**Background**

Electricians and line crews fit copper lugs and joints to cables of 10 to 120 mm², often in trenches, on ladders or inside cabinets with no power supply. They need a two-handled hydraulic hand crimping tool that presses the barrel into a hexagon. It is for dead circuits only. It sells as a mid-priced professional tool: cost matters, but not ahead of a sound joint.

**Goals**

- Crimp these barrels to these hexagons:

| Cable, mm² | 10 | 16 | 25 | 35 | 50 | 70 | 95 | 120 |
|---|---|---|---|---|---|---|---|---|
| Barrel Ø, mm | 8 | 8.5 | 10 | 12.5 | 14.5 | 16.5 | 19 | 21 |
| Across flats, mm | 6.4 | 7 | 8.2 | 10.3 | 11.8 | 13.5 | 15.5 | 17 |

  The 10 mm² barrel is to GOST 7386, the others to DIN 46235.
- Press with at least 70 kN.
- Need no more than 350 N at the grips, and no more than 45 strokes from fully open to closed.
- Work in any position, upside down included.
- Hold the load between strokes, then release by hand and open by itself.
- Come off a finished joint in a cable whose two ends are both fixed.
- Take no harm from a user who keeps pumping after the crimp is complete.

**Constraints**

- Length up to 460 mm; mass up to 4.5 kg with everything for all eight sizes.
- At least 40 mm between the grips when closed, so that gloved fingers are not trapped.
- The handles must stand 400 N at mid-grip.
- Outdoor use from -10 to +50 °C, with rain and dust.
- 5,000 tools a year.
- The maker has a general metalworking shop for machining, grinding, presswork, welding and coating. It buys castings, forgings, mouldings, extrusions, heat treatment, springs, seals and standard parts from regional suppliers.

# The design

### What the largest lug asks for

I rate the tool at 78.5 kN, 12% above the brief. The 120 mm² copper barrel should take about 45 kN before the die faces meet, an estimate still to be tested. The rest makes sure that they do meet, because the closed faces size the hexagon.

The Ø21 barrel rests on the sloping flanks of the 17 mm hexagon. They hold its centre 2 × (10.5 − 8.5) = 4 mm from each parting face, so the die halves stand 8 mm apart. A ram stroke of 12 mm leaves 4 mm for putting the lug in.

### Bore, plunger and lever settled together

A Ø35 bore has 962 mm², so 78.5 kN needs 816 bar. A Ø30 bore would need 1,110 bar. A Ø40 bore makes body and head larger for no gain in work.

The lever's pins are 20.4 mm apart and mid-grip is 225 mm from the pivot. A swing of 24° moves the plunger 8.5 mm. That leaves the plunger's diameter:

| Plunger | Strokes for 12 mm | Hand force before friction |
|---|---|---|
| Ø6 | 49 | 210 N |
| Ø7 | 36 | 285 N |
| Ø8 | 28 | 370 N |

Only Ø7 meets both limits. Its load is 78.5 kN × (7/35)² = 3.14 kN. A two-stage pump would save strokes, but it adds a second plunger and more valves to a tool that is already inside the limit.

### A head that lets the cable out

A closed ring head is light, but a joint in a fixed cable could never leave it. An open C would let it out sideways. At the same 34 mm thickness, though, its back must be about 33 mm deep to stay under 500 MPa, and it springs open on one side.

I choose a fork closed by a cross pin. Each cheek carries 39 kN in near-straight tension, about 145 MPa on average beside the pin hole, with bending and the hole's notch on top. The peak at the hole's edge, and its fatigue life, are still to be worked out. With the pin and everything between it and the joint out, the joint leaves through a 29 mm gap.

The head is 42CrMo4, drop forged, machined and hardened to 40 HRC. Milled from solid it would start as over 3 kg of bar. It screws onto the body with M48 x 1.5, engaged over about 14 mm, and a brass-tipped set screw locks it.

### Keeping the cross pin from bending

The pin is Ø14.85 in Ø15 holes. Loaded evenly over the gap, it would see about 1,470 MPa, above the 1,350 MPa yield of 42CrMo4 at 48 HRC. A thrust block between die and pin solves this. Its saddle is eased over the middle 18 mm, so it presses only 9 to 14.5 mm from the centre. The stress falls to about 920 MPa.

The saddle is 6 mm deep. Together with the 6 mm of air above the block, it gives the upper die its 12 mm of lift.

Pumping with the saddle facing down or the pin half in can break hardened parts or throw them out. Two opposite corners of the block therefore carry keys that stand out 1 mm and run in keyways in the cheeks. Turned upside down, the block has its keys at the wrong corners, 30.6 mm across in a 29 mm gap, and stays on top of the fork. The keyways are shallower than the die grooves, so the dies stay guided.

A red nylon band in the pin's shank is hidden only when the pin is home. It shows once the pin is 1.2 mm short, while the tip still reaches through the far cheek. With the band's groove, the pin bears on the near cheek at about 370 MPa on average, well below the yield of a head at 40 HRC. Beside the pin's knob the head is laser marked "Do not pump while red shows".

### Dies that drop in

Each half is 34 x 18 x 10 mm and slides in grooves in the cheeks. All eight pairs share this outline, so only the hexagon and its flared mouths change. At 80,000 halves a year, investment casting in S7 tool steel, then hardening and grinding, suits them better than milling each one. The thrust block is cast too, in 42CrMo4.

A magnet in the ram's face draws the lower die back when the ram returns. Its recess leaves about 100 mm² under a die's back, so the ram's end sees 780 MPa and the ram is hardened.

### One body for cylinder, pump and valves

Separate blocks would need high-pressure joints between them. I put everything in one piece of toughened 42CrMo4, turned from bar, with straight passages drilled from open faces. The cylinder's side wall is thinnest at the cove below the head thread, Ø45.8 outside. Hoop stress there is 81.6 × (22.9² + 17.5²)/(22.9² − 17.5²) = 311 MPa, against a yield of about 650 MPa.

The inlet ball (Ø4) and outlet ball (Ø6) are stacked in one stepped hole, and the pump feeds in between them. The outlet ball holds the ram between strokes.

For release, a screwed stem holds a third ball on its seat. Backing it off by 0.85 of a turn lets the return spring, 190 N with the ram home, push the oil back. The stem's collar stops it from coming right out.

### When the user keeps pumping

At 400 N the lever could produce about 110 kN. A spring-loaded needle on a Ø1.3 seat therefore returns oil to the reservoir. The spring gives 101 N, which on a mean Ø1.25 is about 825 bar. A tenth of a millimetre on the seat moves this by more than 10%, so each valve is set to 816 bar on a test rig with its screw.

### Oil in any position

A rigid tank needs a vent, and its pick-up draws air when the tool is upside down. I use a moulded NBR bladder inside the fixed handle. It collapses as oil leaves. Its straight part alone holds about 28 ml, and a full stroke takes 11.5 ml.

The handle is a turned cup welded to a Ø25 x 2 tube, both S235. It screws over the bladder, and its cup squeezes the ring that seals the bladder's lip.

### Room for fingers

A straight lever from this pivot would leave about 20 mm between the grips. I bend it outward in an S. It is a channel pressed from 2.5 mm S355, open toward the tool, with its pin holes made after forming. Both grips are injection moulded TPE.

### Bought parts

Balls, O-rings, nylon backup rings, circlips, spring pins, the plunger's stop ring, the copper sealing ring, strainer, magnet, set screw and ball plunger are standard. The springs are coiled and the pin's red band is moulded to order.

### Order of assembly

1. Press and pin the pivot lug into the body. Fit check valves, overload valve, strainer and suction tube.
2. Fit the release valve, then its knob.
3. Put the gland and stop ring on the plunger, and fit them over the seals.
4. Insert ram and return spring. Screw on the head and lock it.
5. Fit the bladder and its ring, fill, bleed and plug.
6. Screw on the handle and push on its grip. Fit lever, pins and circlips, then the lever's grip.
7. Drop in dies and thrust block. Snap the red band onto the cross pin, push the pin in, then fit its ball plunger.

### Check against the brief

| Target | Verdict |
|---|---|
| Eight hexagons | Die sizes met: 6.4 to 17 mm; full closing and the joints to be tested |
| 70 kN | Met: 78.2 kN after the return spring's 335 N, before seal friction |
| 350 N at the grips | To be tested: 285 N before friction |
| 45 strokes | Met: 36, plus about two for the oil's compression |
| Any position | To be tested upside down: closed, collapsing reservoir, 28 ml for a stroke of 11.5 ml |
| Hold between strokes | To be tested on the lapped seats |
| Release and return | To be tested: 0.85 turn, 190 N spring |
| Off a fixed cable | Met: 29 mm gap for a Ø21 barrel |
| Continued pumping | To be tested: valve set to 816 bar |
| 460 mm long | Met: 416 mm |
| 4.5 kg | To be tested on the scales: 4.0 kg budgeted with all dies |
| 40 mm between grips | Met: about 48 mm |
| 400 N on the handles | To be tested: tube at 77 MPa, lever estimated at 0.57 of yield, weld not worked out, which must be done before release |
| -10 to +50 °C, rain and dust | To be tested with thin grade 15 oil |
| Mid-range price at 5,000 a year | Not shown: cost per tool to be added up |

Weak spots, all but the Ø6 barrel to be settled before release:

- The largest dies have the least steel behind the groove. Their root stress is estimated at 1,100 to 1,400 MPa, which could crack them. Their fatigue life must be calculated, and the back thickened if it is too short.
- The thrust block may reach 1,100 MPa if all its play lies on one side. Its hardness must be specified to suit.
- The corner of the cylinder floor has an estimated local peak of 530 MPa. That needs a fatigue sum for repeated pressure.
- The 10 mm² dies do not grip the Ø6 barrel of DIN 46235, which the brief does not ask for.
- The user must not pump with the dies out. Nothing prevents it, and the ram then runs up against the head. The contact sees about 510 MPa, and what repeated loading does to it must be established.
- The red band only warns. A user who ignores it can still pump with the pin half in, and break hardened parts or throw them out. The tool needs an interlock that stops pumping until the pin is home; the model has none yet.

design.py (build123d, millimetres) builds the pieces and their assembly, and ends with product, the parts list, where each made piece names the folder of its shop programs. Its other words: bodies: what moves as one, the first standing still; joins: how the copies of a body hold; joints: a tree, each at 0 in the pose drawn; holds_by: the pair that keeps a setting, or hand, or load; flexible: thin and springy; stops: copies that meet at the end of a range; loops: pins that close a linkage; followers: pushed along until they touch; springs: their two ends; order: each copy with the way it comes from, and how far; show: about six seconds of the product at work; stands: false if it is held, hung or bolted down; along: threaded on before the wire is fixed; beside: lies by the product; yearly: how many are made in a year; spec: the ratings, loads, sizes and flows of such a product; fills: oil, gas, sand, potting or vacuum in a vessel, not drawn. Part 1 of 2:

FILE: design.py
"""Hand hydraulic cable-lug crimper, 8 t, 10 to 120 mm2."""
import math

from build123d import *


FORCE = 78500  # N at the dies
STROKE = 12
COARSE, FINE = 1.5, 1  # pitches of the large and of the small ISO fine threads
LEAD, ROOT_R = 0.5, 0.8  # edge break; inside corners of hardened pieces

# Body: heights from the shoulder that the handle seats on
BODY_AT = 246
BODY_D, BODY_BARE, BODY_TOP, COVE_R = 48, 45, 65, 2  # M48 x 1.5 above the bare part and its cove
BORE, BORE_FLOOR, BORE_LEAD = 35, 39, 2
RUNOUT_D, RUNOUT_H, RUNOUT_R = 35.5, 3.5, 2  # undercut that the hone runs out into
CUP_THREAD, CUP_THREAD_L = 45, 12  # M45 x 1.5
RELIEF_W, RELIEF_DEEP = 3.15, 1.1  # behind the large threads
NECK_W, NECK_DEEP = 2, 0.75  # behind the small threads
SPIGOT_D, SPIGOT_END, SPIGOT_COLLAR = 37, -21, 40  # carries the bladder; the collar backs its ring
LIP_D, LIP_FROM, LIP_TO = 34, -19.5, -15  # groove for the bladder's lip
RECESS_D, RECESS_FLOOR = 31, -8
LUG_Z, PUMP_Z, RELEASE_Z = 29, 9, 22
LUG_SPOT, LUG_FACE, LUG_HOLE, LUG_IN, LUG_TIGHT = 16, 22.5, 12, 14, 0.035  # the lug is pressed in, H7/s6
LUG_PIN, LUG_PIN_L, LUG_PIN_X, LUG_PIN_END = 4, 24, 15, -11  # ISO 8752 pin, driven in from the back
PORT, PORT_PILOT, PORT_FACE, GLAND_MALE, TAP_PAST = 12, 13.5, 21.5, 8.5, 1.5  # M12 x 1 under a bore that centres the gland
PUMP_BORE, PUMP_PILOT, PUMP_FLOOR = 7, 6.8, -8.5
SEAL_BORE, SEAL_FLOOR, SEAL_ROOM, SEAL_MOUTH, SEAL_LEAD = 10, 5, 4, 10.8, 30  # lead-in: diameter and degrees
POINT = 118  # drill points
SEAT_HOLE, SEAT_ANGLE, SEAT_LAND = 3, 30, 0.3  # lapped seats: least passage, degrees a side, land past the ball's circle of contact

# Check valves, stacked in one stepped hole
VALVE_X = -12
INLET_BALL, INLET_ROOM, INLET_STEP = 4, 5, 5
OUTLET_BALL, OUTLET_ROOM, OUTLET_STEP = 6, 7, 16
SCREW_D, SCREW_L, SCREW_HOLE, SCREW_SLOT, SCREW_TAPPED = 8, 8, 3, 1.5, 10.5  # M8 x 1
SUCTION_D, SUCTION_L, SUCTION_IN, SUCTION_BORE, SUCTION_TIGHT = 5, 17, 6, 3, 0.06
STRAINER_D, STRAINER_T = 4.8, 0.5
LIFT = 1  # of each ball and of the needle

# Overload valve from cylinder to bladder; its screw is set on test to open at FORCE
OVERLOAD_Y, OVERLOAD_ROOM, OVERLOAD_STEP, OVERLOAD_FEED, OVERLOAD_SET = -11, 7, 22, 27.5, 18  # set: the spring's fitted length
OVERLOAD_HOLE, OVERLOAD_SEAT = 1.2, 1.3  # the hard needle beds its own seat
NEEDLE_D, NEEDLE_COLLAR, NEEDLE_STEM, NEEDLE_STEM_L = 6.6, 2, 3.2, 5
NEEDLE_BASE, NEEDLE_TIP, NEEDLE_ANGLE = 4, 0.6, 30

# Release valve on the back: distances from the tool's axis
PASSAGE, PASSAGE_Y, RETURN_D, RETURN_Y = 2.5, -3.25, 3.5, 8.5
RELEASE_BALL, RELEASE_ROOM, RELEASE_STEP = 4, 5, 3.5
CAP_THREAD, CAP_SPOT, CAP_FACE, CAP_TAPPED, CAP_FLOOR = 14, 22, 21, 10.5, 9  # M14 x 1
CAP_AF, CAP_HEX, CAP_MALE, CAP_BORE, CAP_BORE_L = 18, 8, 10.5, 9, 9
WASHER_D, WASHER_T, WASHER_SEAT, WASHER_SUNK = 18, 1.5, 18.25, 1  # DIN 7603, centred by its recess
STEM_NOSE, STEM_NOSE_L, COLLAR_D, COLLAR_L = 4, 7.3, 8.9, 7
STEM_GROOVE, STEM_GROOVE_AT, STEM_GROOVE_W = 6, 9.5, 2.5
STEM_THREAD, STEM_THREAD_TO, STEM_END, STEM_L, STEM_PIN_AT = 8, 26, 5.95, 36, 31  # M8 x 1
KNOB_D, KNOB_L, HUB_D, HUB_L, KNOB_BORE, KNOB_DEEP = 28, 14, 16, 7, 6, 10
KNOB_PIN, KNOB_PIN_AT = 2, 4

# Ram: heights from its foot
RAM_L, ROD_D, ROD_FILLET, ROD_EDGE = 55, 21.8, 1, 0.2
FOOT_D, FOOT_H, PISTON_D, PISTON_TOP = 4, 1, 34.95, 12
RAM_GROOVE, RAM_GROOVE_AT, RAM_GROOVE_W, RAM_CORD, BACKUP_T = 29.6, 3, 5.6, 3.1, 1.5
MAGNET_D, MAGNET_T, MAGNET_SEAT, MAGNET_DEEP = 12, 2, 12.1, 2.2  # draws the lower die back

# Head: heights from the skirt's rim
HEAD_D, FORK_D, HEAD_L, SWELL_FROM, SWELL_TO = 58, 63, 125, 88, 94
FORK_T, FORK_GAP, FORK_FLOOR, FORK_CORNER, FORK_CHAMFER = 34, 29, 45, 4.5, 7
SCOOP_R, SCOOP_FROM = 10, 42
PIN_HOLE, PIN_Z = 15, 107.5
GUIDE_SPAN, GUIDE_W, GUIDE_R = 34.6, 10.4, 9  # die grooves; they run out at the cutter's radius
POCKET_D, POCKET_TOP, ROD_HOLE = 32, 41, 22
DETENT_X, DETENT_DIP, DETENT_NOSE = 22, 45, 7.6  # from the back, rising into the pin hole's unloaded side
DETENT_D, DETENT_L, DETENT_BALL, DETENT_LIFT = 6, 14, 3.5, 1
LOCK_D, LOCK_Z, LOCK_TIP, LOCK_TIP_OUT, LOCK_TIP_IN = 5, 10, 2.4, 1.2, 1.1

# Cross pin: lengths from its tip
PIN_D, PIN_L, PIN_TIP, PIN_SHANK, PIN_COLLAR = 14.85, 86, -33.5, 65, 15.6
PIN_KNOB, PIN_KNOB_AT, PIN_CHAMFER, PIN_DOME = 16.5, 71.5, 1.5, 3
PIN_NECK, PIN_NECK_AT, PIN_GROOVE_R = 14.3, 68.5, 1.5
PIN_GROOVE = 13  # for the detent
MARK_D, MARK_GROOVE, MARK_AT, MARK_SLOT, MARK_W = 14.6, 13.6, 59.8, 4.2, 4  # red band, in sight until the pin is home

# Dies: mm2 of cable and the hexagon across flats, which takes 11 to 15% off the section of barrel and cable.
# 10 is for the GOST 7386 barrel of 8; 16 to 120 for the DIN 46235 barrels of 8.5, 10, 12.5, 14.5, 16.5, 19 and 21
HEXAGONS = {10: 6.4, 16: 7, 25: 8.2, 35: 10.3, 50: 11.8, 70: 13.5, 95: 15.5, 120: 17}
DIE_W, DIE_H, DIE_T, DIE_CORNER, FLARE, FLARE_DEEP = 34, 18, 10, 3.5, (1, 4), 2.5
DIE_HEEL, HEXAGON_R = 1.5, 0.25  # width of the back's chamfers; root radius as a share of the hexagon
BLOCK_W, BLOCK_H, BLOCK_T, BLOCK_CHAMFER = 28.6, 9, 18, 1
BLOCK_KEY, KEYWAY_FLOOR = 1, 75  # keys on two opposite corners let the block in only with its saddle up; height in the head
SADDLE_D, SADDLE_DEEP = 15.3, 6
SADDLE_SPAN, SADDLE_EASE = 18, 0.5  # the middle is eased, so that the pin is loaded next to the cheeks
SADDLE_L = 29  # beyond it the saddle flares, so that the pin presses only where the die backs the block

# Pump
PIVOT_X, WRIST_X, SWING = 49.5, 45.5, 24
LUG_D, LUG_ROUND, PLUNGER_HEAD = 15, 10.5, 16
FLATS, LUG_NOSE, LUG_CHAMFER = 11, 7.5, 2
PLUNGER_D, PLUNGER_ROD, PLUNGER_L, PLUNGER_TIP, PLUNGER_LEAD = 6.98, 44.5, 61.5, 6.3, 1
STOP_D, STOP_T, STOP_GAP, STOP_GROOVE, STOP_AT = 8.6, 0.8, 5, 5.8, 19.3  # crescent ring that ends the suction stroke
SLOT_W, SLOT_L = 8.2, 9.2  # takes up the pin's arc
GLAND_D, GLAND_NECK, GLAND_AF, GLAND_L = 13.47, 8.5, 14, 12.5
GLAND_RIBS, RIB_ROOT, RIB_R = (3.5, 5.5, 7.5), 12.5, 0.5
GLAND_BORE, GLAND_NOSE, STOP_BORE = 7.03, 10.5, 8.8
SEAL_WASHER_D, SEAL_WASHER = 9.9, 1.5
CORD = 1.8  # small O-rings
EYE, AXLE_D, AXLE_L = 8, 7.95, 22
CLIP_GROOVE, CLIP_SLOT, CLIP_T, CLIP_AT = 7.6, 0.9, 0.8, 8.9  # DIN 471 for 8 mm

# Lever: x and z from its pivot
LEVER_W, LEVER_T, LEVER_R = 17, 2.5, 4
BACK_X, BACK_LEAN, NOSE_Z, KNEE_Z = 13.5, 3.5, 10.5, -74
HEEL_X, HEEL_Z, GRIP_LEAN, TAIL_Z = 42.5, -138, 1.5, -270
BACK_R, LEVER_DEEP = 100, 21
LEVER_EDGE = [(-10, 10, 9.5), (-9.5, -10, 6), (-14.5, -19, 12), (-3, -40, 20), (0, -78, BACK_R)]  # x, z, radius

# Handle: depths from the cup's rim
CUP_D, CUP_SIDE, CUP_L, CUP_R, COLLAR, CUP_END = 52, 29, 31.5, 6, 30, 39
CUP_TAPPED, CUP_FLOOR, SOCKET, SOCKET_D = 11, 26.5, 8, 25.2
CUP_ROOM, CUP_MOUTH, CUP_LEAD = 40, 42, 1.5  # squeezes the bladder's ring onto the lip
TUBE_D, TUBE_BORE, TUBE_L = 25, 21, 205
GRIP_D, GRIP_WAIST, GRIP_RIM, RIM_H, BEAD, BEADS = 30, 27.5, 33, 6, 13, 7
GRIP_FLOOR, VENT, GRIP_OFFSET = 2.5, 3, 12
GRIP_TIGHT, GRIP_MOUTH, GRIP_EASE = 0.5, 13, 2  # a side; length and degrees of the lead-in
BLADDER_WALL, BLADDER_BORE, BLADDER_L, TAIL_BORE, TAIL_L = 1.2, 17, 170, 6, 10
LIP_TIGHT, BAND_D, BAND_CORD = 0.4, 32, 2.5  # the lip is moulded small by this a side; its ring's free size
PLUG_D, PLUG_BARB, PLUG_HEAD, PLUG_HEAD_H = 6.6, 7.6, 10, 3


def point(d):
    """Height of a drill's point."""
    return d / 2 / math.tan(math.radians(POINT / 2))


def sag(ball, hole):
    """From a ball's centre to the rim of the hole that it sits in."""
    return math.sqrt(ball**2 - hole**2) / 2


def lean(degrees):
    return math.tan(math.radians(degrees))


def land(ball):
    """Outside diameter of a ball's seat."""
    return round(ball * math.cos(math.radians(SEAT_ANGLE)) + SEAT_LAND, 1)


def seated(ball):
    """From the outer edge of its seat to a ball's centre."""
    return ball / 2 / math.sin(math.radians(SEAT_ANGLE)) - land(ball) / 2 / lean(SEAT_ANGLE)


def needle_z(d):
    """Height above the needle's spring seat at which its cone has that diameter."""
    return NEEDLE_COLLAR + (NEEDLE_BASE - d) / 2 / lean(NEEDLE_ANGLE)


BAR = 10 * FORCE / (math.pi * BORE**2 / 4)
HEAD_AT, RAM_AT = BODY_AT + BODY_BARE, BODY_AT + BORE_FLOOR
HEAD_SEAT = BODY_TOP - BODY_BARE
SPLIT_AT = RAM_AT + RAM_L + DIE_H
PIVOT_AT, PUMP_AT, RELEASE_AT = BODY_AT + LUG_Z, BODY_AT + PUMP_Z, BODY_AT + RELEASE_Z
WRIST = (WRIST_X - PIVOT_X, PUMP_Z - LUG_Z)
PUMP_STROKE = Vector(WRIST).rotate(Axis.Z, SWING).X - WRIST[0]
LUG_EYE, PLUNGER_EYE = PIVOT_X - LUG_FACE, WRIST_X - PUMP_FLOOR
LUG_L, GLAND_IN = LUG_EYE + LUG_NOSE, PORT_FACE - SEAL_FLOOR - SEAL_ROOM - SEAL_WASHER
PORT_TAPPED = PORT_FACE - GLAND_MALE - TAP_PAST
PORT_FLOOR = PORT_TAPPED - TAP_PAST
STOP_X = PUMP_FLOOR + STOP_AT
STOP_DEEP = STOP_X + STOP_T + PUMP_STROKE - PORT_FACE + GLAND_IN
INLET_SEAT, OUTLET_SEAT, RELEASE_SEAT = [step - point(room - land(ball)) for step, room, ball in (
    (INLET_STEP, INLET_ROOM, INLET_BALL), (OUTLET_STEP, OUTLET_ROOM, OUTLET_BALL), (RELEASE_STEP, RELEASE_ROOM, RELEASE_BALL))]
INLET_AT, OUTLET_AT = BODY_AT + INLET_SEAT + seated(INLET_BALL), BODY_AT + OUTLET_SEAT + seated(OUTLET_BALL)
SCREW_AT, SUCTION_AT = RAM_AT - LEAD - SCREW_L, BODY_AT + RECESS_FLOOR + SUCTION_IN
NEEDLE_SEAT = OVERLOAD_STEP + point(OVERLOAD_ROOM - OVERLOAD_SEAT)
NEEDLE_AT = BODY_AT + NEEDLE_SEAT - needle_z(OVERLOAD_SEAT)
RELEASE_Y = RELEASE_SEAT + seated(RELEASE_BALL)
STEM_Y, CAP_Y = RELEASE_Y + RELEASE_BALL / 2, CAP_FACE + WASHER_T
RELEASE_LIFT = CAP_Y - CAP_MALE + CAP_BORE_L - STEM_Y - STEM_NOSE_L - COLLAR_L
GRIP_L = 2 * RIM_H + BEADS * BEAD
TUBE_AT = BODY_AT - CUP_END + SOCKET - TUBE_L
LIP_BORE = LIP_D - 2 * LIP_TIGHT
TAIL_X = HEEL_X + (HEEL_Z - TAIL_Z) * lean(GRIP_LEAN)

# Springs: wire, outside, active coils, free length, lower end, upper end
SPRINGS = {
    "Return spring": (3, 30, 3.5, 51, RAM_AT + PISTON_TOP, HEAD_AT + POCKET_TOP),
    "Inlet spring": (0.25, 3.6, 14, 9.5, INLET_AT + sag(INLET_BALL, 3.1), OUTLET_AT - sag(OUTLET_BALL, 3.1)),
    "Outlet spring": (0.4, 5, 10, 14.5, OUTLET_AT + sag(OUTLET_BALL, 4.2), SCREW_AT),
    "Overload spring": (1.3, 6.5, 9, 22.4, NEEDLE_AT - OVERLOAD_SET, NEEDLE_AT),
}
UP = (Align.CENTER, Align.CENTER, Align.MIN)
DOWN = (Align.CENTER, Align.CENTER, Align.MAX)
ABOVE, BELOW, RIGHT, LEFT, FRONT, BEHIND = (0, 0, 1), (0, 0, -1), (1, 0, 0), (-1, 0, 0), (0, -1, 0), (0, 1, 0)
DETENT_WAY = Vector(BEHIND).rotate(Axis.X, -DETENT_DIP)


def turned(outline):
    """Revolves the corners (diameter, z) or (diameter, z, fillet) about Z."""
    with BuildPart() as part:
        with BuildSketch(Plane.XZ) as section:
            Polygon(*[(d / 2, z) for d, z, *_ in outline], align=None)
            for d, z, radius in [corner for corner in outline if len(corner) == 3]:
                fillet(section.vertices().sort_by_distance((d / 2, z))[0], radius)
        revolve(axis=Axis.Z)
    return part.part


def ring(outer, inner, start, end):
    return turned([(inner, start), (outer, start), (outer, end), (inner, end)])


def hexagon(af, start, end):
    with BuildPart() as bar:
        with BuildSketch(Plane.XY.offset(start)):
            RegularPolygon(af / 2, 6, major_radius=False)
        extrude(amount=end - start)
    return bar.part


def drilled(at, along, d, depth, pointed=True):
    """The room that a drill leaves, from at, with its full diameter to depth."""
    return Plane(at, z_dir=along) * turned([(0, 0), (d, 0), (d, depth), (0, depth + pointed * point(d))])


def cove(d, at, radius):
    """The room that a full-radius tool leaves, down to the diameter d."""
    with BuildPart() as room, Locations((0, 0, at)):
        Torus(d / 2 + radius, radius)
    return room.part


def taper(at, along, d, degrees):
    """A cone that has the diameter d in the plane at, and narrows along."""
    return Plane(at, z_dir=along) * turned([(0, -0.1), (d + 0.2 * lean(degrees), -0.1), (0, d / 2 / lean(degrees))])


def male_end(d, length):
    """Corners of a small thread from -length to a shoulder at 0."""
    return [(d - 2 * NECK_DEEP, -length), (d, NECK_DEEP - length), (d, 0)]


def neck(d, start=-NECK_W):
    """The relief groove at which a small thread ends."""
    return ring(d + 1, d - 2 * NECK_DEEP, start, start + NECK_W)


HEAD_OUTSIDE = [(HEAD_D - 2 * LEAD, 0), (HEAD_D, LEAD), (HEAD_D, SWELL_FROM), (FORK_D, SWELL_TO), (FORK_D, HEAD_L - 1), (FORK_D - 2, HEAD_L)]


def make_head():
    with BuildPart() as head:  # the laser-marked warning is not drawn
        add(turned([(0, 0), *HEAD_OUTSIDE, (0, HEAD_L)]))
        with BuildSketch(Plane.YZ) as flats:  # flats with their scoops and chamfered tips
            Polygon((FORK_T / 2, SCOOP_FROM), (FORK_D, SCOOP_FROM), (FORK_D, HEAD_L), (FORK_T / 2 - FORK_CHAMFER, HEAD_L),
                    (FORK_T / 2, HEAD_L - FORK_CHAMFER), align=None)
            fillet(flats.vertices().sort_by_distance((FORK_T / 2, SCOOP_FROM))[0], SCOOP_R)
            mirror(about=Plane.YZ)
        extrude(amount=FORK_D, both=True, mode=Mode.SUBTRACT)
        for span, radius, width in ((FORK_GAP, FORK_CORNER, FORK_D), (GUIDE_SPAN, GUIDE_R, GUIDE_W)):  # window, die grooves
            with BuildSketch(Plane.XZ), Locations((0, FORK_FLOOR)):
                RectangleRounded(span, HEAD_L, radius, align=(Align.CENTER, Align.MIN))
            extrude(amount=width / 2, both=True, mode=Mode.SUBTRACT)
        for side in (1, -1):  # keyways for the thrust block, cut like the die grooves but shallower and further over
            with BuildSketch(Plane.XZ.offset(-side * (BLOCK_T - DIE_T) / 2)), Locations((side * BLOCK_KEY, KEYWAY_FLOOR)):
                RectangleRounded(FORK_GAP, HEAD_L, GUIDE_R, align=(Align.CENTER, Align.MIN))
            extrude(amount=GUIDE_W / 2, both=True, mode=Mode.SUBTRACT)
        for d, depth in ((BODY_D, HEAD_SEAT), (POCKET_D, POCKET_TOP), (ROD_HOLE, FORK_FLOOR + GUIDE_R)):
            Cylinder(d / 2, depth, align=UP, mode=Mode.SUBTRACT)
        add(ring(BODY_D + LEAD, 0, HEAD_SEAT - RELIEF_W, HEAD_SEAT), mode=Mode.SUBTRACT)
        with Locations(Pos(Z=PIN_Z) * Rot(Y=90)):
            Hole(PIN_HOLE / 2)
        add(drilled((DETENT_X, 0, PIN_Z), DETENT_WAY, DETENT_D, FORK_T), mode=Mode.SUBTRACT)
        add(drilled((0, HEAD_D / 2, LOCK_Z), FRONT, LOCK_D, HEAD_D / 4), mode=Mode.SUBTRACT)
    return head.part


PIN_OUTSIDE = [(PIN_D - 2, 0), (PIN_D, PIN_CHAMFER), (PIN_D, PIN_SHANK), (PIN_COLLAR, PIN_SHANK + LEAD), (PIN_COLLAR, PIN_KNOB_AT - PIN_CHAMFER),
               (PIN_KNOB, PIN_KNOB_AT), (PIN_KNOB, PIN_L, PIN_DOME)]
PIN_GROOVES = [(PIN_GROOVE, DETENT_X - PIN_TIP, PIN_GROOVE_R), (PIN_NECK, PIN_NECK_AT, PIN_GROOVE_R)]


def make_cross_pin():
    with BuildPart() as pin:  # the knob's diamond knurl is drawn plain
        add(turned([(0, 0), *PIN_OUTSIDE, (0, PIN_L)]))
        add(ring(PIN_COLLAR, MARK_GROOVE, MARK_AT, MARK_AT + MARK_SLOT), mode=Mode.SUBTRACT)
        for groove in PIN_GROOVES:
            add(cove(*groove), mode=Mode.SUBTRACT)
    return pin.part


def make_die(size):
    """One half, its parting face on z = 0 and its back below."""
    across = HEXAGONS[size]
    mouth = [across / 2 + relief * HEXAGONS[10] / across for relief in FLARE]  # narrower on the large sizes, which have less back
    with BuildPart() as die:
        Box(DIE_W, DIE_T, DIE_H, align=DOWN)
        chamfer(die.edges().filter_by(Axis.Y).group_by(Axis.Z)[0], DIE_HEEL, DIE_CORNER, reference=die.faces().sort_by(Axis.Z)[0])
        with BuildSketch(Plane.XZ) as groove:
            RegularPolygon(across / 2, 6, major_radius=False)
            fillet(groove.vertices().group_by(Axis.Y)[0], HEXAGON_R * across)
        extrude(amount=DIE_T, both=True, mode=Mode.SUBTRACT)
        with Locations(Plane.XZ.offset(DIE_T / 2), Plane.ZX.offset(DIE_T / 2)):  # bell mouths spare the lug's barrel
            Cone(*mouth, FLARE_DEEP, align=DOWN, mode=Mode.SUBTRACT)
    return die.part


def make_thrust_block():
    with BuildPart() as block:
        Box(BLOCK_W, BLOCK_T, BLOCK_H, align=UP)
        Box(DIE_W, DIE_T, BLOCK_H, align=UP)  # tongues
        with Locations(*[(side * BLOCK_W / 2, side * BLOCK_T / 4, 0) for side in (1, -1)]):
            Box(2 * BLOCK_KEY, BLOCK_T / 2, BLOCK_H, align=UP)  # keys
        fillet(block.edges().filter_by(Axis.Z).sort_by_distance((0, 0, 0))[:4], LEAD)
        chamfer(block.edges().filter_by(Axis.Y).group_by(Axis.Z)[0].sort_by_distance((0, 0, 0))[-2:], BLOCK_CHAMFER)
        for deep, length in ((SADDLE_DEEP, 2 * DIE_W), (SADDLE_DEEP + SADDLE_EASE, SADDLE_SPAN)):
            with Locations(Pos(Z=BLOCK_H - deep + SADDLE_D / 2) * Rot(Y=90)):
                Cylinder(SADDLE_D / 2, length, mode=Mode.SUBTRACT)
        with Locations(*[Pos(side * SADDLE_L / 2, 0, BLOCK_H - SADDLE_DEEP + SADDLE_D / 2) * Rot(Y=side * 90) for side in (1, -1)]):
            Cone(SADDLE_D / 2, SADDLE_D / 2 + SADDLE_EASE, (DIE_W - SADDLE_L) / 2, align=UP, mode=Mode.SUBTRACT)
    return block.part


RAM_FOOT = [(FOOT_D, 0), (FOOT_D + 2 * FOOT_H, FOOT_H), (PISTON_D - 2 * LEAD, FOOT_H), (PISTON_D, FOOT_H + LEAD)]
RAM_ROD = [(PISTON_D, PISTON_TOP), (ROD_D, PISTON_TOP, ROD_FILLET), (ROD_D, RAM_L - ROD_EDGE), (ROD_D - 2 * ROD_EDGE, RAM_L)]


def make_ram():
    with BuildPart() as ram:
        add(turned([(0, 0), *RAM_FOOT, *RAM_ROD, (0, RAM_L)]))
        add(ring(BORE, RAM_GROOVE, RAM_GROOVE_AT, RAM_GROOVE_AT + RAM_GROOVE_W), mode=Mode.SUBTRACT)
        with Locations((0, 0, RAM_L)):
            Hole(MAGNET_SEAT / 2, MAGNET_DEEP)
    return ram.part


BODY_LOWER = [(SPIGOT_D - 2 * LEAD, SPIGOT_END), (SPIGOT_D, SPIGOT_END + LEAD), (SPIGOT_D, LIP_TO), (SPIGOT_COLLAR, LIP_TO), (SPIGOT_COLLAR, -CUP_THREAD_L),
              (CUP_THREAD - 2 * RELIEF_DEEP, -CUP_THREAD_L), (CUP_THREAD, RELIEF_DEEP - CUP_THREAD_L), (CUP_THREAD, 0)]
BODY_UPPER = [(BODY_D, 0), (BODY_D, BODY_TOP - RELIEF_DEEP), (BODY_D - 2 * RELIEF_DEEP, BODY_TOP)]
BODY_BORE = [(BORE + 1.5, BODY_TOP), (BORE, BODY_TOP - BORE_LEAD)]
RUNOUT = [(BORE, BORE_FLOOR + RUNOUT_H), (RUNOUT_D, BORE_FLOOR + RUNOUT_H - 1), (RUNOUT_D, BORE_FLOOR, RUNOUT_R)]
LIP_GROOVE, CUP_RELIEF = (LIP_D, LIP_FROM, LIP_TO), (CUP_THREAD - 2 * RELIEF_DEEP, -RELIEF_W, 0)
HEAD_RELIEF = (BODY_D - 2 * RELIEF_DEEP, BODY_BARE + LEAD, COVE_R)
PASSAGES = {  # from, way, diameter, depth
    "outlet": ((VALVE_X, 0, BORE_FLOOR), BELOW, OUTLET_ROOM, BORE_FLOOR - OUTLET_STEP),
    "overload": ((0, OVERLOAD_Y, RECESS_FLOOR), ABOVE, OVERLOAD_ROOM, OVERLOAD_STEP - RECESS_FLOOR),
    "suction": ((VALVE_X, 0, RECESS_FLOOR), ABOVE, SUCTION_D, SUCTION_IN + STRAINER_T),
    "return": ((0, RETURN_Y, RECESS_FLOOR), ABOVE, RETURN_D, RELEASE_Z - RECESS_FLOOR),
    "release feed": ((0, PASSAGE_Y, BORE_FLOOR), BELOW, PASSAGE, BORE_FLOOR - RELEASE_Z + PASSAGE),
    "overload feed": ((0, OVERLOAD_Y, BORE_FLOOR), BELOW, PASSAGE, BORE_FLOOR - OVERLOAD_FEED),
    "overload seat": ((0, OVERLOAD_Y, OVERLOAD_STEP), ABOVE, OVERLOAD_HOLE, OVERLOAD_FEED - OVERLOAD_STEP),
    "pump": ((PUMP_FLOOR, 0, PUMP_Z), LEFT, PASSAGE, PUMP_FLOOR - VALVE_X)}
SEATS = [  # the passage that begins in each ball's seat, and the ball
    ((VALVE_X, 0, OUTLET_SEAT), BELOW, INLET_ROOM, OUTLET_SEAT - INLET_STEP, OUTLET_BALL),
    ((VALVE_X, 0, INLET_SEAT), BELOW, SEAT_HOLE, INLET_SEAT - RECESS_FLOOR - SUCTION_IN, INLET_BALL),
    ((0, RELEASE_SEAT, RELEASE_Z), FRONT, SEAT_HOLE, RELEASE_SEAT - PASSAGE_Y, RELEASE_BALL)]


def make_body():
    side = BODY_D / 2
    with BuildPart() as body:
        add(turned([(0, RECESS_FLOOR), (RECESS_D, RECESS_FLOOR), (RECESS_D, SPIGOT_END), *BODY_LOWER, *BODY_UPPER, *BODY_BORE, *RUNOUT, (0, BORE_FLOOR)]))
        for groove in (ring(HEAD_D, *LIP_GROOVE), ring(HEAD_D, *CUP_RELIEF), cove(*HEAD_RELIEF)):
            add(groove, mode=Mode.SUBTRACT)
        with Locations(Pos(side, 0, LUG_Z) * Rot(Y=90)):  # seat of the lug
            for d, x in ((LUG_SPOT, LUG_FACE), (LUG_HOLE, LUG_FACE - LUG_IN - LEAD)):
                Hole(d / 2, side - x)
        add(drilled((LUG_PIN_X, side, LUG_Z), FRONT, LUG_PIN, side - LUG_PIN_END + LEAD, pointed=False), mode=Mode.SUBTRACT)
        with Locations(Pos(side, 0, PUMP_Z) * Rot(Y=90)):  # pump
            for d, x in ((PORT_PILOT, PORT_FACE), (PORT, PORT_TAPPED), (PORT - FINE, PORT_FLOOR), (SEAL_BORE, SEAL_FLOOR),
                         (PUMP_BORE, PUMP_FLOOR + LEAD), (PUMP_PILOT, PUMP_FLOOR)):
                Hole(d / 2, side - x)
        add(taper((PORT_FLOOR, 0, PUMP_Z), LEFT, SEAL_MOUTH, SEAL_LEAD), mode=Mode.SUBTRACT)
        with Locations(Pos(0, side, RELEASE_Z) * Rot(X=-90)):  # release valve
            for d, y in ((CAP_SPOT, CAP_FACE + WASHER_SUNK), (WASHER_SEAT, CAP_FACE), (CAP_THREAD, CAP_TAPPED), (CAP_THREAD - FINE, CAP_FLOOR)):
                Hole(d / 2, side - y)
        add(drilled((0, side, RELEASE_Z), FRONT, RELEASE_ROOM, side - RELEASE_STEP), mode=Mode.SUBTRACT)
        for passage in PASSAGES.values():
            add(drilled(*passage), mode=Mode.SUBTRACT)
        for at, way, d, depth, ball in SEATS:
            add(drilled(at, way, d, depth), mode=Mode.SUBTRACT)
            add(taper(at, way, land(ball), SEAT_ANGLE), mode=Mode.SUBTRACT)
        add(taper((0, OVERLOAD_Y, NEEDLE_SEAT), ABOVE, OVERLOAD_SEAT, NEEDLE_ANGLE), mode=Mode.SUBTRACT)
        with Locations((VALVE_X, 0, BORE_FLOOR), (0, OVERLOAD_Y, RECESS_FLOOR)):
            Hole(SCREW_D / 2, SCREW_TAPPED)
    return body.part


SCREW_OUTSIDE = [(SCREW_D - 2 * NECK_DEEP, 0), (SCREW_D, NECK_DEEP), (SCREW_D, SCREW_L - NECK_DEEP), (SCREW_D - 2 * NECK_DEEP, SCREW_L)]


def make_valve_screw():
    with BuildPart() as screw:
        add(turned([(SCREW_HOLE, 0), *SCREW_OUTSIDE, (SCREW_HOLE, SCREW_L)]))
        with Locations((0, 0, SCREW_L)):
            Box(SCREW_D + 1, SCREW_SLOT, SCREW_SLOT, align=DOWN, mode=Mode.SUBTRACT)
    return screw.part


NEEDLE_BACK = [(NEEDLE_STEM, -NEEDLE_STEM_L), (NEEDLE_STEM, 0, LEAD), (NEEDLE_D, 0)]
NEEDLE_CONE = [(NEEDLE_BASE, NEEDLE_COLLAR), (NEEDLE_TIP, needle_z(NEEDLE_TIP))]


def make_overload_needle():
    return turned([(0, -NEEDLE_STEM_L), *NEEDLE_BACK, (NEEDLE_D, NEEDLE_COLLAR), *NEEDLE_CONE, (0, needle_z(NEEDLE_TIP))])


SUCTION_OUTSIDE = [(SUCTION_D - LEAD, 0), (SUCTION_D + SUCTION_TIGHT, LEAD), (SUCTION_D + SUCTION_TIGHT, SUCTION_L)]


def make_suction_tube():
    return turned([(SUCTION_BORE, 0), *SUCTION_OUTSIDE, (SUCTION_BORE, SUCTION_L)])  # the press seat's knurl is drawn plain


LUG_OUTSIDE = [(LUG_HOLE - LEAD, -LUG_IN), (LUG_HOLE + LUG_TIGHT, 1 - LUG_IN), (LUG_HOLE + LUG_TIGHT, 0), (LUG_D, 0), (LUG_D, LUG_L)]


def make_pivot_lug():
    with BuildPart() as lug:
        add(turned([(0, -LUG_IN), *LUG_OUTSIDE, (0, LUG_L)]))
        add(neck(LUG_HOLE), mode=Mode.SUBTRACT)
        with BuildSketch(Plane.YZ):  # flats; the nose is chamfered to clear the lever's bends
            Polygon((FLATS / 2, LUG_ROUND), (LUG_D, LUG_ROUND), (LUG_D, LUG_L), (FLATS / 2 - LUG_CHAMFER, LUG_L), (FLATS / 2, LUG_L - LUG_CHAMFER), align=None)
            mirror(about=Plane.YZ)
        extrude(amount=LUG_D, both=True, mode=Mode.SUBTRACT)
        with Locations(Pos(Z=LUG_EYE) * Rot(X=90)):
            Hole(EYE / 2)
        with Locations(Pos(Z=LUG_PIN_X - LUG_FACE) * Rot(X=90)):
            Hole(LUG_PIN / 2)
    return lug.part


PLUNGER_OUTSIDE = [(PLUNGER_TIP, 0), (PLUNGER_D, PLUNGER_LEAD), (PLUNGER_D, PLUNGER_ROD, ROOT_R), (PLUNGER_HEAD, PLUNGER_ROD), (PLUNGER_HEAD, PLUNGER_L)]


def make_plunger():
    with BuildPart() as plunger:
        add(turned([(0, 0), *PLUNGER_OUTSIDE, (0, PLUNGER_L)]))
        add(ring(STOP_D, STOP_GROOVE, STOP_AT, STOP_AT + CLIP_SLOT), mode=Mode.SUBTRACT)
        with Locations(*[(0, side * (FLATS + PLUNGER_HEAD) / 2, PLUNGER_ROD) for side in (1, -1)]):
            Box(PLUNGER_HEAD, PLUNGER_HEAD, PLUNGER_L, align=UP, mode=Mode.SUBTRACT)
        with BuildSketch(Plane.XZ), Locations((0, PLUNGER_EYE)):
            SlotOverall(SLOT_L, SLOT_W)
        extrude(amount=FLATS, both=True, mode=Mode.SUBTRACT)
    return plunger.part


GLAND_SHANK = [(GLAND_NOSE, -GLAND_IN), (GLAND_NOSE, -GLAND_MALE), (PORT, NECK_DEEP - GLAND_MALE), (PORT, 0), (GLAND_D, 0), (GLAND_D, GLAND_NECK)]
GLAND_CROWN = [(GLAND_AF + 4, GLAND_L - 1), (GLAND_AF, GLAND_L)]


def make_gland():
    with BuildPart() as gland:
        add(turned([(GLAND_BORE, -GLAND_IN), *GLAND_SHANK, (GLAND_AF + 4, GLAND_NECK), *GLAND_CROWN, (GLAND_BORE, GLAND_L)]))
        add(neck(PORT), mode=Mode.SUBTRACT)
        for z in GLAND_RIBS:
            add(cove(RIB_ROOT, z, RIB_R), mode=Mode.SUBTRACT)
        add(drilled((0, 0, -GLAND_IN), ABOVE, STOP_BORE, STOP_DEEP, pointed=False), mode=Mode.SUBTRACT)  # hoops the stop ring, and meets it flat
        add(hexagon(GLAND_AF, -GLAND_IN, GLAND_L), mode=Mode.INTERSECT)
    return gland.part


def make_seal_washer():
    return ring(SEAL_WASHER_D, GLAND_BORE, 0, SEAL_WASHER)


CAP_CROWN = [(CAP_AF + 4, CAP_HEX - 1), (CAP_AF, CAP_HEX)]
CAP_INSIDE = [(CAP_BORE + 1, -CAP_MALE), (CAP_BORE, 1 - CAP_MALE), (CAP_BORE, CAP_BORE_L - CAP_MALE)]


def make_release_cap():
    with BuildPart() as cap:
        add(turned([*male_end(CAP_THREAD, CAP_MALE), (CAP_AF + 4, 0), *CAP_CROWN, (STEM_THREAD, CAP_HEX), (STEM_THREAD, CAP_BORE_L - CAP_MALE), *CAP_INSIDE[::-1]]))
        add(neck(CAP_THREAD), mode=Mode.SUBTRACT)
        add(hexagon(CAP_AF, -CAP_MALE, CAP_HEX), mode=Mode.INTERSECT)
    return cap.part


COLLAR_TO = STEM_NOSE_L + COLLAR_L
STEM_FRONT = [(STEM_NOSE, 0), (STEM_NOSE, STEM_NOSE_L, ROOT_R), (COLLAR_D, STEM_NOSE_L)]
STEM_REAR = [(COLLAR_D, COLLAR_TO), (STEM_THREAD, COLLAR_TO), (STEM_THREAD, STEM_THREAD_TO - FINE),
             (STEM_END, STEM_THREAD_TO), (STEM_END, STEM_L - LEAD), (STEM_END - 2 * LEAD, STEM_L)]


def make_release_stem():
    with BuildPart() as stem:
        add(turned([(0, 0), *STEM_FRONT, *STEM_REAR, (0, STEM_L)]))
        add(neck(STEM_THREAD, COLLAR_TO), mode=Mode.SUBTRACT)
        add(ring(CAP_BORE, STEM_GROOVE, STEM_GROOVE_AT, STEM_GROOVE_AT + STEM_GROOVE_W), mode=Mode.SUBTRACT)
        with Locations(Pos(Z=STEM_PIN_AT) * Rot(Y=90)):
            Hole(KNOB_PIN / 2)
    return stem.part


KNOB_OUTSIDE = [(HUB_D, 0), (HUB_D, HUB_L), (KNOB_D - 2 * LEAD, HUB_L), (KNOB_D, HUB_L + LEAD), (KNOB_D, KNOB_L - 1), (KNOB_D - 2, KNOB_L)]


def make_release_knob():
    with BuildPart() as knob:  # the rim's knurl is drawn plain
        add(turned([(0, 0), *KNOB_OUTSIDE, (0, KNOB_L)]))
        add(drilled((0, 0, 0), ABOVE, KNOB_BORE, KNOB_DEEP), mode=Mode.SUBTRACT)
        with Locations(Pos(Z=KNOB_PIN_AT) * Rot(Y=90)):
            Hole(KNOB_PIN / 2)
    return knob.part


def channel(offset, reach, past=0):
    """The room that the lever's back, moved in by offset, sweeps; it reaches toward the tool and runs past both ends."""
    nose, tail = (BACK_X - (NOSE_Z + past) * lean(BACK_LEAN), 0, NOSE_Z + past), (TAIL_X + past * lean(GRIP_LEAN), 0, TAIL_Z - past)
    with BuildPart() as room:
        with BuildLine() as back:
            FilletPolyline(nose, (BACK_X - KNEE_Z * lean(BACK_LEAN), 0, KNEE_Z), (HEEL_X, 0, HEEL_Z), tail, radius=BACK_R)
        start = Plane(nose, x_dir=(0, 1, 0), z_dir=(-lean(BACK_LEAN), 0, 1))
        with BuildSketch(start) as section, Locations((0, offset)):
            Rectangle(LEVER_W - 2 * offset, reach - offset, align=(Align.CENTER, Align.MIN))
            fillet(section.vertices().group_by(Axis.Y)[0], LEVER_R + LEVER_T - offset)
        sweep(path=back.wire())
    return room.part


def make_lever():
    """A pressed channel, open toward the tool."""
    edge = [*LEVER_EDGE, (HEEL_X - LEVER_DEEP, HEEL_Z, BACK_R)]
    with BuildPart() as lever:
        add(channel(0, 2 * LEVER_DEEP, 5))
        add(channel(LEVER_T, 3 * LEVER_DEEP, 10), mode=Mode.SUBTRACT)
        with BuildSketch(Plane.XZ) as side:
            Polygon((TAIL_X + 5, NOSE_Z + 1), *[(x, z) for x, z, _ in edge], (TAIL_X - LEVER_DEEP, TAIL_Z), (TAIL_X + 5, TAIL_Z), align=None)
            for x, z, radius in edge:
                fillet(side.vertices().sort_by_distance((x, z))[0], radius)
            with Locations((0, 0), WRIST):
                Circle(EYE / 2, mode=Mode.SUBTRACT)
        extrude(amount=LEVER_W, both=True, mode=Mode.INTERSECT)
    return lever.part


def make_lever_pin():
    with BuildPart() as pin:
        Cylinder(AXLE_D / 2, AXLE_L)
        chamfer(pin.edges().filter_by(GeomType.CIRCLE), LEAD)
        for side in (1, -1):
            add(ring(EYE, CLIP_GROOVE, side * CLIP_AT, side * (CLIP_AT + CLIP_SLOT)), mode=Mode.SUBTRACT)
    return pin.part


CUP_OUTSIDE = [(CUP_D - 2 * LEAD, 0), (CUP_D, -LEAD), (CUP_D, -CUP_SIDE, CUP_R), (COLLAR, -CUP_L), (COLLAR, LEAD - CUP_END), (COLLAR - 2 * LEAD, -CUP_END)]
CUP_RELIEF_AT = -CUP_TAPPED - RELIEF_W
CUP_INSIDE = [(CUP_MOUTH, CUP_RELIEF_AT), (CUP_ROOM, CUP_RELIEF_AT - CUP_LEAD), (CUP_ROOM, -CUP_FLOOR), (TUBE_D, -CUP_FLOOR), (TUBE_BORE, -CUP_FLOOR - 2)]
CUP_SOCKET = [(SOCKET_D, -CUP_END), (SOCKET_D, SOCKET - CUP_END), (TUBE_BORE, SOCKET - CUP_END)]


def make_handle_cup():
    with BuildPart() as cup:
        add(turned([*CUP_OUTSIDE, *CUP_SOCKET, *CUP_INSIDE[::-1], (CUP_THREAD, CUP_RELIEF_AT), (CUP_THREAD, 0)]))
        add(ring(CUP_THREAD + LEAD, 0, CUP_RELIEF_AT, -CUP_TAPPED), mode=Mode.SUBTRACT)
    return cup.part


def make_handle_tube():
    return ring(TUBE_D, TUBE_BORE, 0, TUBE_L)


def grip_outside():
    waist = GRIP_WAIST / 2
    with BuildPart() as grip:
        with BuildSketch(Plane.XZ):
            with BuildLine():
                for z, height, d in [(0, RIM_H, GRIP_RIM), *[(RIM_H + k * BEAD, BEAD, GRIP_D) for k in range(BEADS)], (GRIP_L - RIM_H, RIM_H, GRIP_RIM)]:
                    ThreePointArc((waist, z), (d / 2, z + height / 2), (waist, z + height))
                Polyline((waist, GRIP_L), (0, GRIP_L), (0, 0), (waist, 0))
            make_face()
        revolve(axis=Axis.Z)
    return grip.part


def grip_inside(on_lever, past=0):
    """A vent, and a socket that is tight all round on the tube or on the lever's channel."""
    with BuildPart() as room:
        with BuildSketch(Plane.XY.offset(GRIP_FLOOR)) as socket:
            if on_lever:
                with Locations((GRIP_OFFSET - LEVER_DEEP / 2, 0)):
                    Rectangle(LEVER_DEEP - 2 * GRIP_TIGHT, LEVER_W - 2 * GRIP_TIGHT)
                fillet(socket.vertices().group_by(Axis.X)[-1], LEVER_R + LEVER_T - GRIP_TIGHT)
                fillet(socket.vertices().group_by(Axis.X)[0], GRIP_TIGHT)
            else:
                Circle(TUBE_D / 2 - GRIP_TIGHT)
        extrude(amount=GRIP_L - GRIP_FLOOR - GRIP_MOUTH)
        extrude(room.faces().sort_by(Axis.Z)[-1], GRIP_MOUTH + past, taper=-GRIP_EASE)
        with Locations((0, 0, GRIP_FLOOR)):
            Cylinder(VENT / 2, GRIP_FLOOR + past, align=DOWN)
    return room.part


def make_grip(on_lever):
    with BuildPart() as grip:
        add(grip_outside())
        add(grip_inside(on_lever), mode=Mode.SUBTRACT)
    return grip.part


def bladder_form(wall, past=0):
    """The bladder's inside, or with wall its outside; heights as on the body."""
    w, top, end = 2 * wall, LIP_TO + past, -BLADDER_L - past
    return turned([(0, top), (LIP_BORE + w, top), (LIP_BORE + w, LIP_FROM + wall), (SPIGOT_D + w, LIP_FROM + wall), (SPIGOT_D + w, SPIGOT_END - 1 - wall / 2),
                   (SPIGOT_D - 3 + wall, SPIGOT_END - 2.5 - wall), (BLADDER_BORE + 6 + wall, SPIGOT_END - 3.5 - wall), (BLADDER_BORE + w, SPIGOT_END - 6.5 - wall / 2),
                   (BLADDER_BORE + w, 2 * TAIL_L - BLADDER_L), (TAIL_BORE + 1.5 * w, TAIL_L - BLADDER_L), (TAIL_BORE + 1.5 * w, end), (0, end)])


def make_bladder():
    with BuildPart() as bladder:
        add(bladder_form(BLADDER_WALL))
        add(bladder_form(0), mode=Mode.SUBTRACT)
    return bladder.part


PLUG_NOSE = [(TAIL_BORE - 1, TAIL_L), (PLUG_BARB, TAIL_L / 2 + 1), (PLUG_BARB, 0), (PLUG_HEAD, 0), (PLUG_HEAD, -PLUG_HEAD_H)]


def make_fill_plug():
    with BuildPart() as plug:
        add(turned([(0, TAIL_L), *PLUG_NOSE, (0, -PLUG_HEAD_H)]))
        add(ring(PLUG_HEAD, PLUG_D, 0, TAIL_L / 2), mode=Mode.SUBTRACT)
    return plug.part


def make_spring(name):
    wire, outer, _, _, start, end = SPRINGS[name]
    return ring(outer, outer - 2 * wire, 0, end - start)


# Bought parts
def make_ball(d):
    with BuildPart() as ball:
        Sphere(d / 2)
    return ball.part


def make_o_ring(bore, cord):
    with BuildPart() as o_ring:
        Torus((bore + cord) / 2, cord / 2)
    return o_ring.part


def make_circlip():
    inner, lug, band, hole, wide, gap = CLIP_GROOVE / 2, 3.2, 1.5, 1.2, 2.4, 1.8
    across = (gap + wide) / 2
    with BuildPart() as clip:
        with BuildSketch():
            with Locations((0, 0.2 * band)):
                Circle(inner + 0.8 * band)
            with Locations((-across, -0.6 * inner), (across, -0.6 * inner)):
                Rectangle(wide, inner + lug, align=(Align.CENTER, Align.MAX))
            Circle(inner + lug, mode=Mode.INTERSECT)
            Circle(inner, mode=Mode.SUBTRACT)
            Rectangle(gap, inner + 2 * lug, align=(Align.CENTER, Align.MAX), mode=Mode.SUBTRACT)
            with Locations(*[(x, -math.sqrt((inner + lug - hole) ** 2 - across**2)) for x in (-across, across)]):
                Circle(hole / 2, mode=Mode.SUBTRACT)
        extrude(amount=CLIP_T / 2, both=True)
    return clip.part


def make_stop_ring():
    with BuildPart() as stop:
        add(ring(STOP_D, STOP_GROOVE, 0, STOP_T))
        Box(STOP_GAP, STOP_D, 2 * STOP_T, align=(Align.CENTER, Align.MIN, Align.CENTER), mode=Mode.SUBTRACT)
    return stop.part


def make_red_band():
    with BuildPart() as band:
        add(ring(MARK_D, MARK_GROOVE, 0, MARK_W))
        Box(1, MARK_D, 3 * MARK_W, align=(Align.CENTER, Align.MIN, Align.CENTER), mode=Mode.SUBTRACT)
    return band.part


def make_spring_pin(d, length):
    with BuildPart() as pin:
        add(ring(d, 0.6 * d, -length / 2, length / 2))
        Box(0.15 * d, d, length, align=(Align.CENTER, Align.MIN, Align.CENTER), mode=Mode.SUBTRACT)
    return pin.part


def make_lock_screw():
    length = (HEAD_D - BODY_D) / 2
    with BuildPart() as screw:
        add(ring(LOCK_D, 0, LOCK_TIP_OUT, length))
        chamfer(screw.edges().filter_by(GeomType.CIRCLE), LEAD)
        add(make_lock_tip(), mode=Mode.SUBTRACT)
        add(hexagon(LOCK_D / 2, length - 2, length), mode=Mode.SUBTRACT)
    return screw.part


def make_lock_tip():
    return ring(LOCK_TIP, 0, 0, LOCK_TIP_OUT + LOCK_TIP_IN)


def make_strainer():
    with BuildPart() as gauze:  # the mesh is drawn coarse
        with BuildSketch():
            Circle(STRAINER_D / 2)
            with GridLocations(1, 1, 3, 3):
                Rectangle(0.8, 0.8, mode=Mode.SUBTRACT)
        extrude(amount=STRAINER_T)
    return gauze.part


def make_backup_ring(outer, inner):
    with BuildPart() as backup:
        add(ring(outer, inner, -BACKUP_T, 0))
        with Locations(Pos(outer / 2, 0, -BACKUP_T / 2) * Rot(X=60)):  # scarf cut
            Box(outer - inner + 2, 0.2, 4 * BACKUP_T, mode=Mode.SUBTRACT)
    return backup.part


def make_detent_body():
    r = DETENT_BALL / 2
    lip, room = 0.12 * r, 0.6 * DETENT_L
    with BuildPart() as body:
        Cylinder(DETENT_D / 2, DETENT_L, align=DOWN)
        chamfer(body.edges().filter_by(GeomType.CIRCLE), 0.08 * DETENT_D)
        Hole(math.sqrt(r * r - (r - DETENT_LIFT - lip) ** 2) + 0.02, lip)
        with Locations((0, 0, -lip)):
            Cylinder(r + 0.05, room, align=DOWN, mode=Mode.SUBTRACT)
        with Locations((0, 0, -DETENT_L)):
            Box(2 * DETENT_D, 1, 1.2, align=UP, mode=Mode.SUBTRACT)
    return body.part


def make_detent_ball():
    with BuildPart() as ball, Locations((0, 0, DETENT_LIFT - DETENT_BALL / 2)):
        Sphere(DETENT_BALL / 2)
    return ball.part


def along_x(x, z):
    return Pos(x, 0, z) * Rot(Y=90)


def along_y(y, z, x=0):
    return Pos(x, y, z) * Rot(X=-90)


PIN_AT = HEAD_AT + PIN_Z
PIN_EDGE = sag(2 * PIN_GROOVE_R, PIN_GROOVE + 2 * PIN_GROOVE_R - PIN_D)  # half the width of the detent's groove
DETENT_R = PIN_D / 2 + sag(DETENT_BALL, 2 * PIN_EDGE)  # from the pin's axis to the centre of the ball in it
DETENT_AT = Vector(DETENT_X, 0, PIN_AT) + DETENT_WAY * DETENT_R
KNOB_Y = STEM_Y + STEM_PIN_AT - KNOB_PIN_AT
EYES = [(PIVOT_X, PIVOT_AT), (WRIST_X, PUMP_AT)]
SPARES = [size for size in HEXAGONS if size > 10]


def spare(size):
    half = make_die(size)
    return [Pos(x, (SPARES.index(size) - 3) * (DIE_T + 1), DIE_H) * half for x in (-60, -105)]

if __name__ == "__main__":
    die, lever_pin, circlip = make_die(10), make_lever_pin(), make_circlip()
    lock, valve_screw = along_y(BODY_D / 2, HEAD_AT + LOCK_Z), make_valve_screw()
    detent = Pos(DETENT_X, 0, PIN_AT) * Rot(X=90 - DETENT_DIP)
    assembly = Compound(children=[
        Pos(Z=BODY_AT) * make_body(),  # Body-1
        Pos(Z=HEAD_AT) * make_head(),  # Head-1
        lock * make_lock_screw(),  # Lock screw-1
        lock * make_lock_tip(),  # Lock tip-1
        along_x(PIN_TIP, PIN_AT) * make_cross_pin(),  # Cross pin-1
        along_x(PIN_TIP + MARK_AT, PIN_AT) * make_red_band(),  # Red band-1
        detent * Pos(Z=-DETENT_NOSE) * make_detent_body(),  # Detent body-1
        detent * Pos(Z=DETENT_BALL / 2 - DETENT_LIFT - DETENT_R) * make_detent_ball(),  # Detent ball-1
        Pos(Z=SPLIT_AT) * die,  # Die 10-1
        Pos(Z=SPLIT_AT) * Rot(Y=180) * die,  # Die 10-2
        Pos(Z=SPLIT_AT + DIE_H) * make_thrust_block(),  # Thrust block-1
        Pos(Z=RAM_AT) * make_ram(),  # Ram-1
        Pos(Z=RAM_AT + RAM_L - MAGNET_DEEP) * ring(MAGNET_D, 0, 0, MAGNET_T),  # Magnet-1
        Pos(Z=RAM_AT + RAM_GROOVE_AT + (RAM_GROOVE_W - BACKUP_T) / 2) * make_o_ring(RAM_GROOVE, RAM_CORD),  # Ram seal-1
        Pos(Z=RAM_AT + RAM_GROOVE_AT + RAM_GROOVE_W) * make_backup_ring(BORE, RAM_GROOVE),  # Ram backup ring-1
        Pos(Z=SPRINGS["Return spring"][4]) * make_spring("Return spring"),  # Return spring-1
        Pos(VALVE_X, 0, INLET_AT) * make_ball(INLET_BALL),  # Inlet ball-1
        Pos(VALVE_X, 0, SPRINGS["Inlet spring"][4]) * make_spring("Inlet spring"),  # Inlet spring-1
        Pos(VALVE_X, 0, OUTLET_AT) * make_ball(OUTLET_BALL),  # Outlet ball-1
        Pos(VALVE_X, 0, SPRINGS["Outlet spring"][4]) * make_spring("Outlet spring"),  # Outlet spring-1
        Pos(VALVE_X, 0, SCREW_AT) * valve_screw,  # Valve screw-1
        Pos(0, OVERLOAD_Y, NEEDLE_AT) * make_overload_needle(),  # Overload needle-1
        Pos(0, OVERLOAD_Y, NEEDLE_AT - OVERLOAD_SET) * make_spring("Overload spring"),  # Overload spring-1
        Pos(0, OVERLOAD_Y, NEEDLE_AT - OVERLOAD_SET) * Rot(Y=180) * valve_screw,  # Valve screw-2
        Pos(VALVE_X, 0, SUCTION_AT) * make_strainer(),  # Strainer-1
        Pos(VALVE_X, 0, SUCTION_AT) * Rot(Y=180) * make_suction_tube(),  # Suction tube-1
        along_x(LUG_FACE, PIVOT_AT) * make_pivot_lug(),  # Pivot lug-1
        along_y(LUG_PIN_END + LUG_PIN_L / 2, PIVOT_AT, LUG_PIN_X) * Rot(Z=90) * make_spring_pin(LUG_PIN, LUG_PIN_L),  # Lug pin-1
        along_x(PORT_FACE, PUMP_AT) * make_gland(),  # Gland-1
        along_x(PUMP_FLOOR, PUMP_AT) * make_plunger(),  # Plunger-1
        along_x(STOP_X, PUMP_AT) * make_stop_ring(),  # Stop ring-1
        along_x(SEAL_FLOOR + SEAL_ROOM, PUMP_AT) * make_seal_washer(),  # Seal washer-1
        along_x(SEAL_FLOOR + (SEAL_ROOM - BACKUP_T) / 2, PUMP_AT) * make_o_ring(PUMP_BORE, CORD),  # Plunger seal-1
        along_x(SEAL_FLOOR + SEAL_ROOM, PUMP_AT) * make_backup_ring(SEAL_BORE, PUMP_BORE),  # Plunger backup ring-1
        Pos(PIVOT_X, 0, PIVOT_AT) * make_lever(),  # Lever-1
        *[along_y(0, z, x) * lever_pin for x, z in EYES],  # Lever pin
        *[Pos(x, side * (CLIP_AT + CLIP_SLOT / 2), z) * Rot(X=90) * circlip for x, z in EYES for side in (-1, 1)],  # Circlip
        along_y(RELEASE_Y, RELEASE_AT) * make_ball(RELEASE_BALL),  # Release ball-1
        along_y(CAP_FACE, RELEASE_AT) * ring(WASHER_D, CAP_THREAD + 0.2, 0, WASHER_T),  # Sealing ring-1
        along_y(CAP_Y, RELEASE_AT) * make_release_cap(),  # Release cap-1
        along_y(STEM_Y, RELEASE_AT) * make_release_stem(),  # Release stem-1
        along_y(STEM_Y + STEM_GROOVE_AT + STEM_GROOVE_W / 2, RELEASE_AT) * make_o_ring(STEM_GROOVE, CORD),  # Stem seal-1
        along_y(KNOB_Y, RELEASE_AT) * make_release_knob(),  # Release knob-1
        Pos(0, STEM_Y + STEM_PIN_AT, RELEASE_AT) * Rot(Y=90) * make_spring_pin(KNOB_PIN, HUB_D),  # Knob pin-1
        Pos(Z=BODY_AT) * make_bladder(),  # Bladder-1
        Pos(Z=BODY_AT + LIP_FROM + BLADDER_WALL + BAND_CORD / 2) * make_o_ring(LIP_BORE + 2 * BLADDER_WALL - LIP_TIGHT, BAND_CORD),  # Bladder ring-1
        Pos(Z=BODY_AT - BLADDER_L) * make_fill_plug(),  # Fill plug-1
        Pos(Z=BODY_AT) * make_handle_cup(),  # Handle cup-1
        Pos(Z=TUBE_AT) * make_handle_tube(),  # Handle tube-1
        Pos(Z=TUBE_AT - GRIP_FLOOR) * make_grip(False),  # Handle grip-1
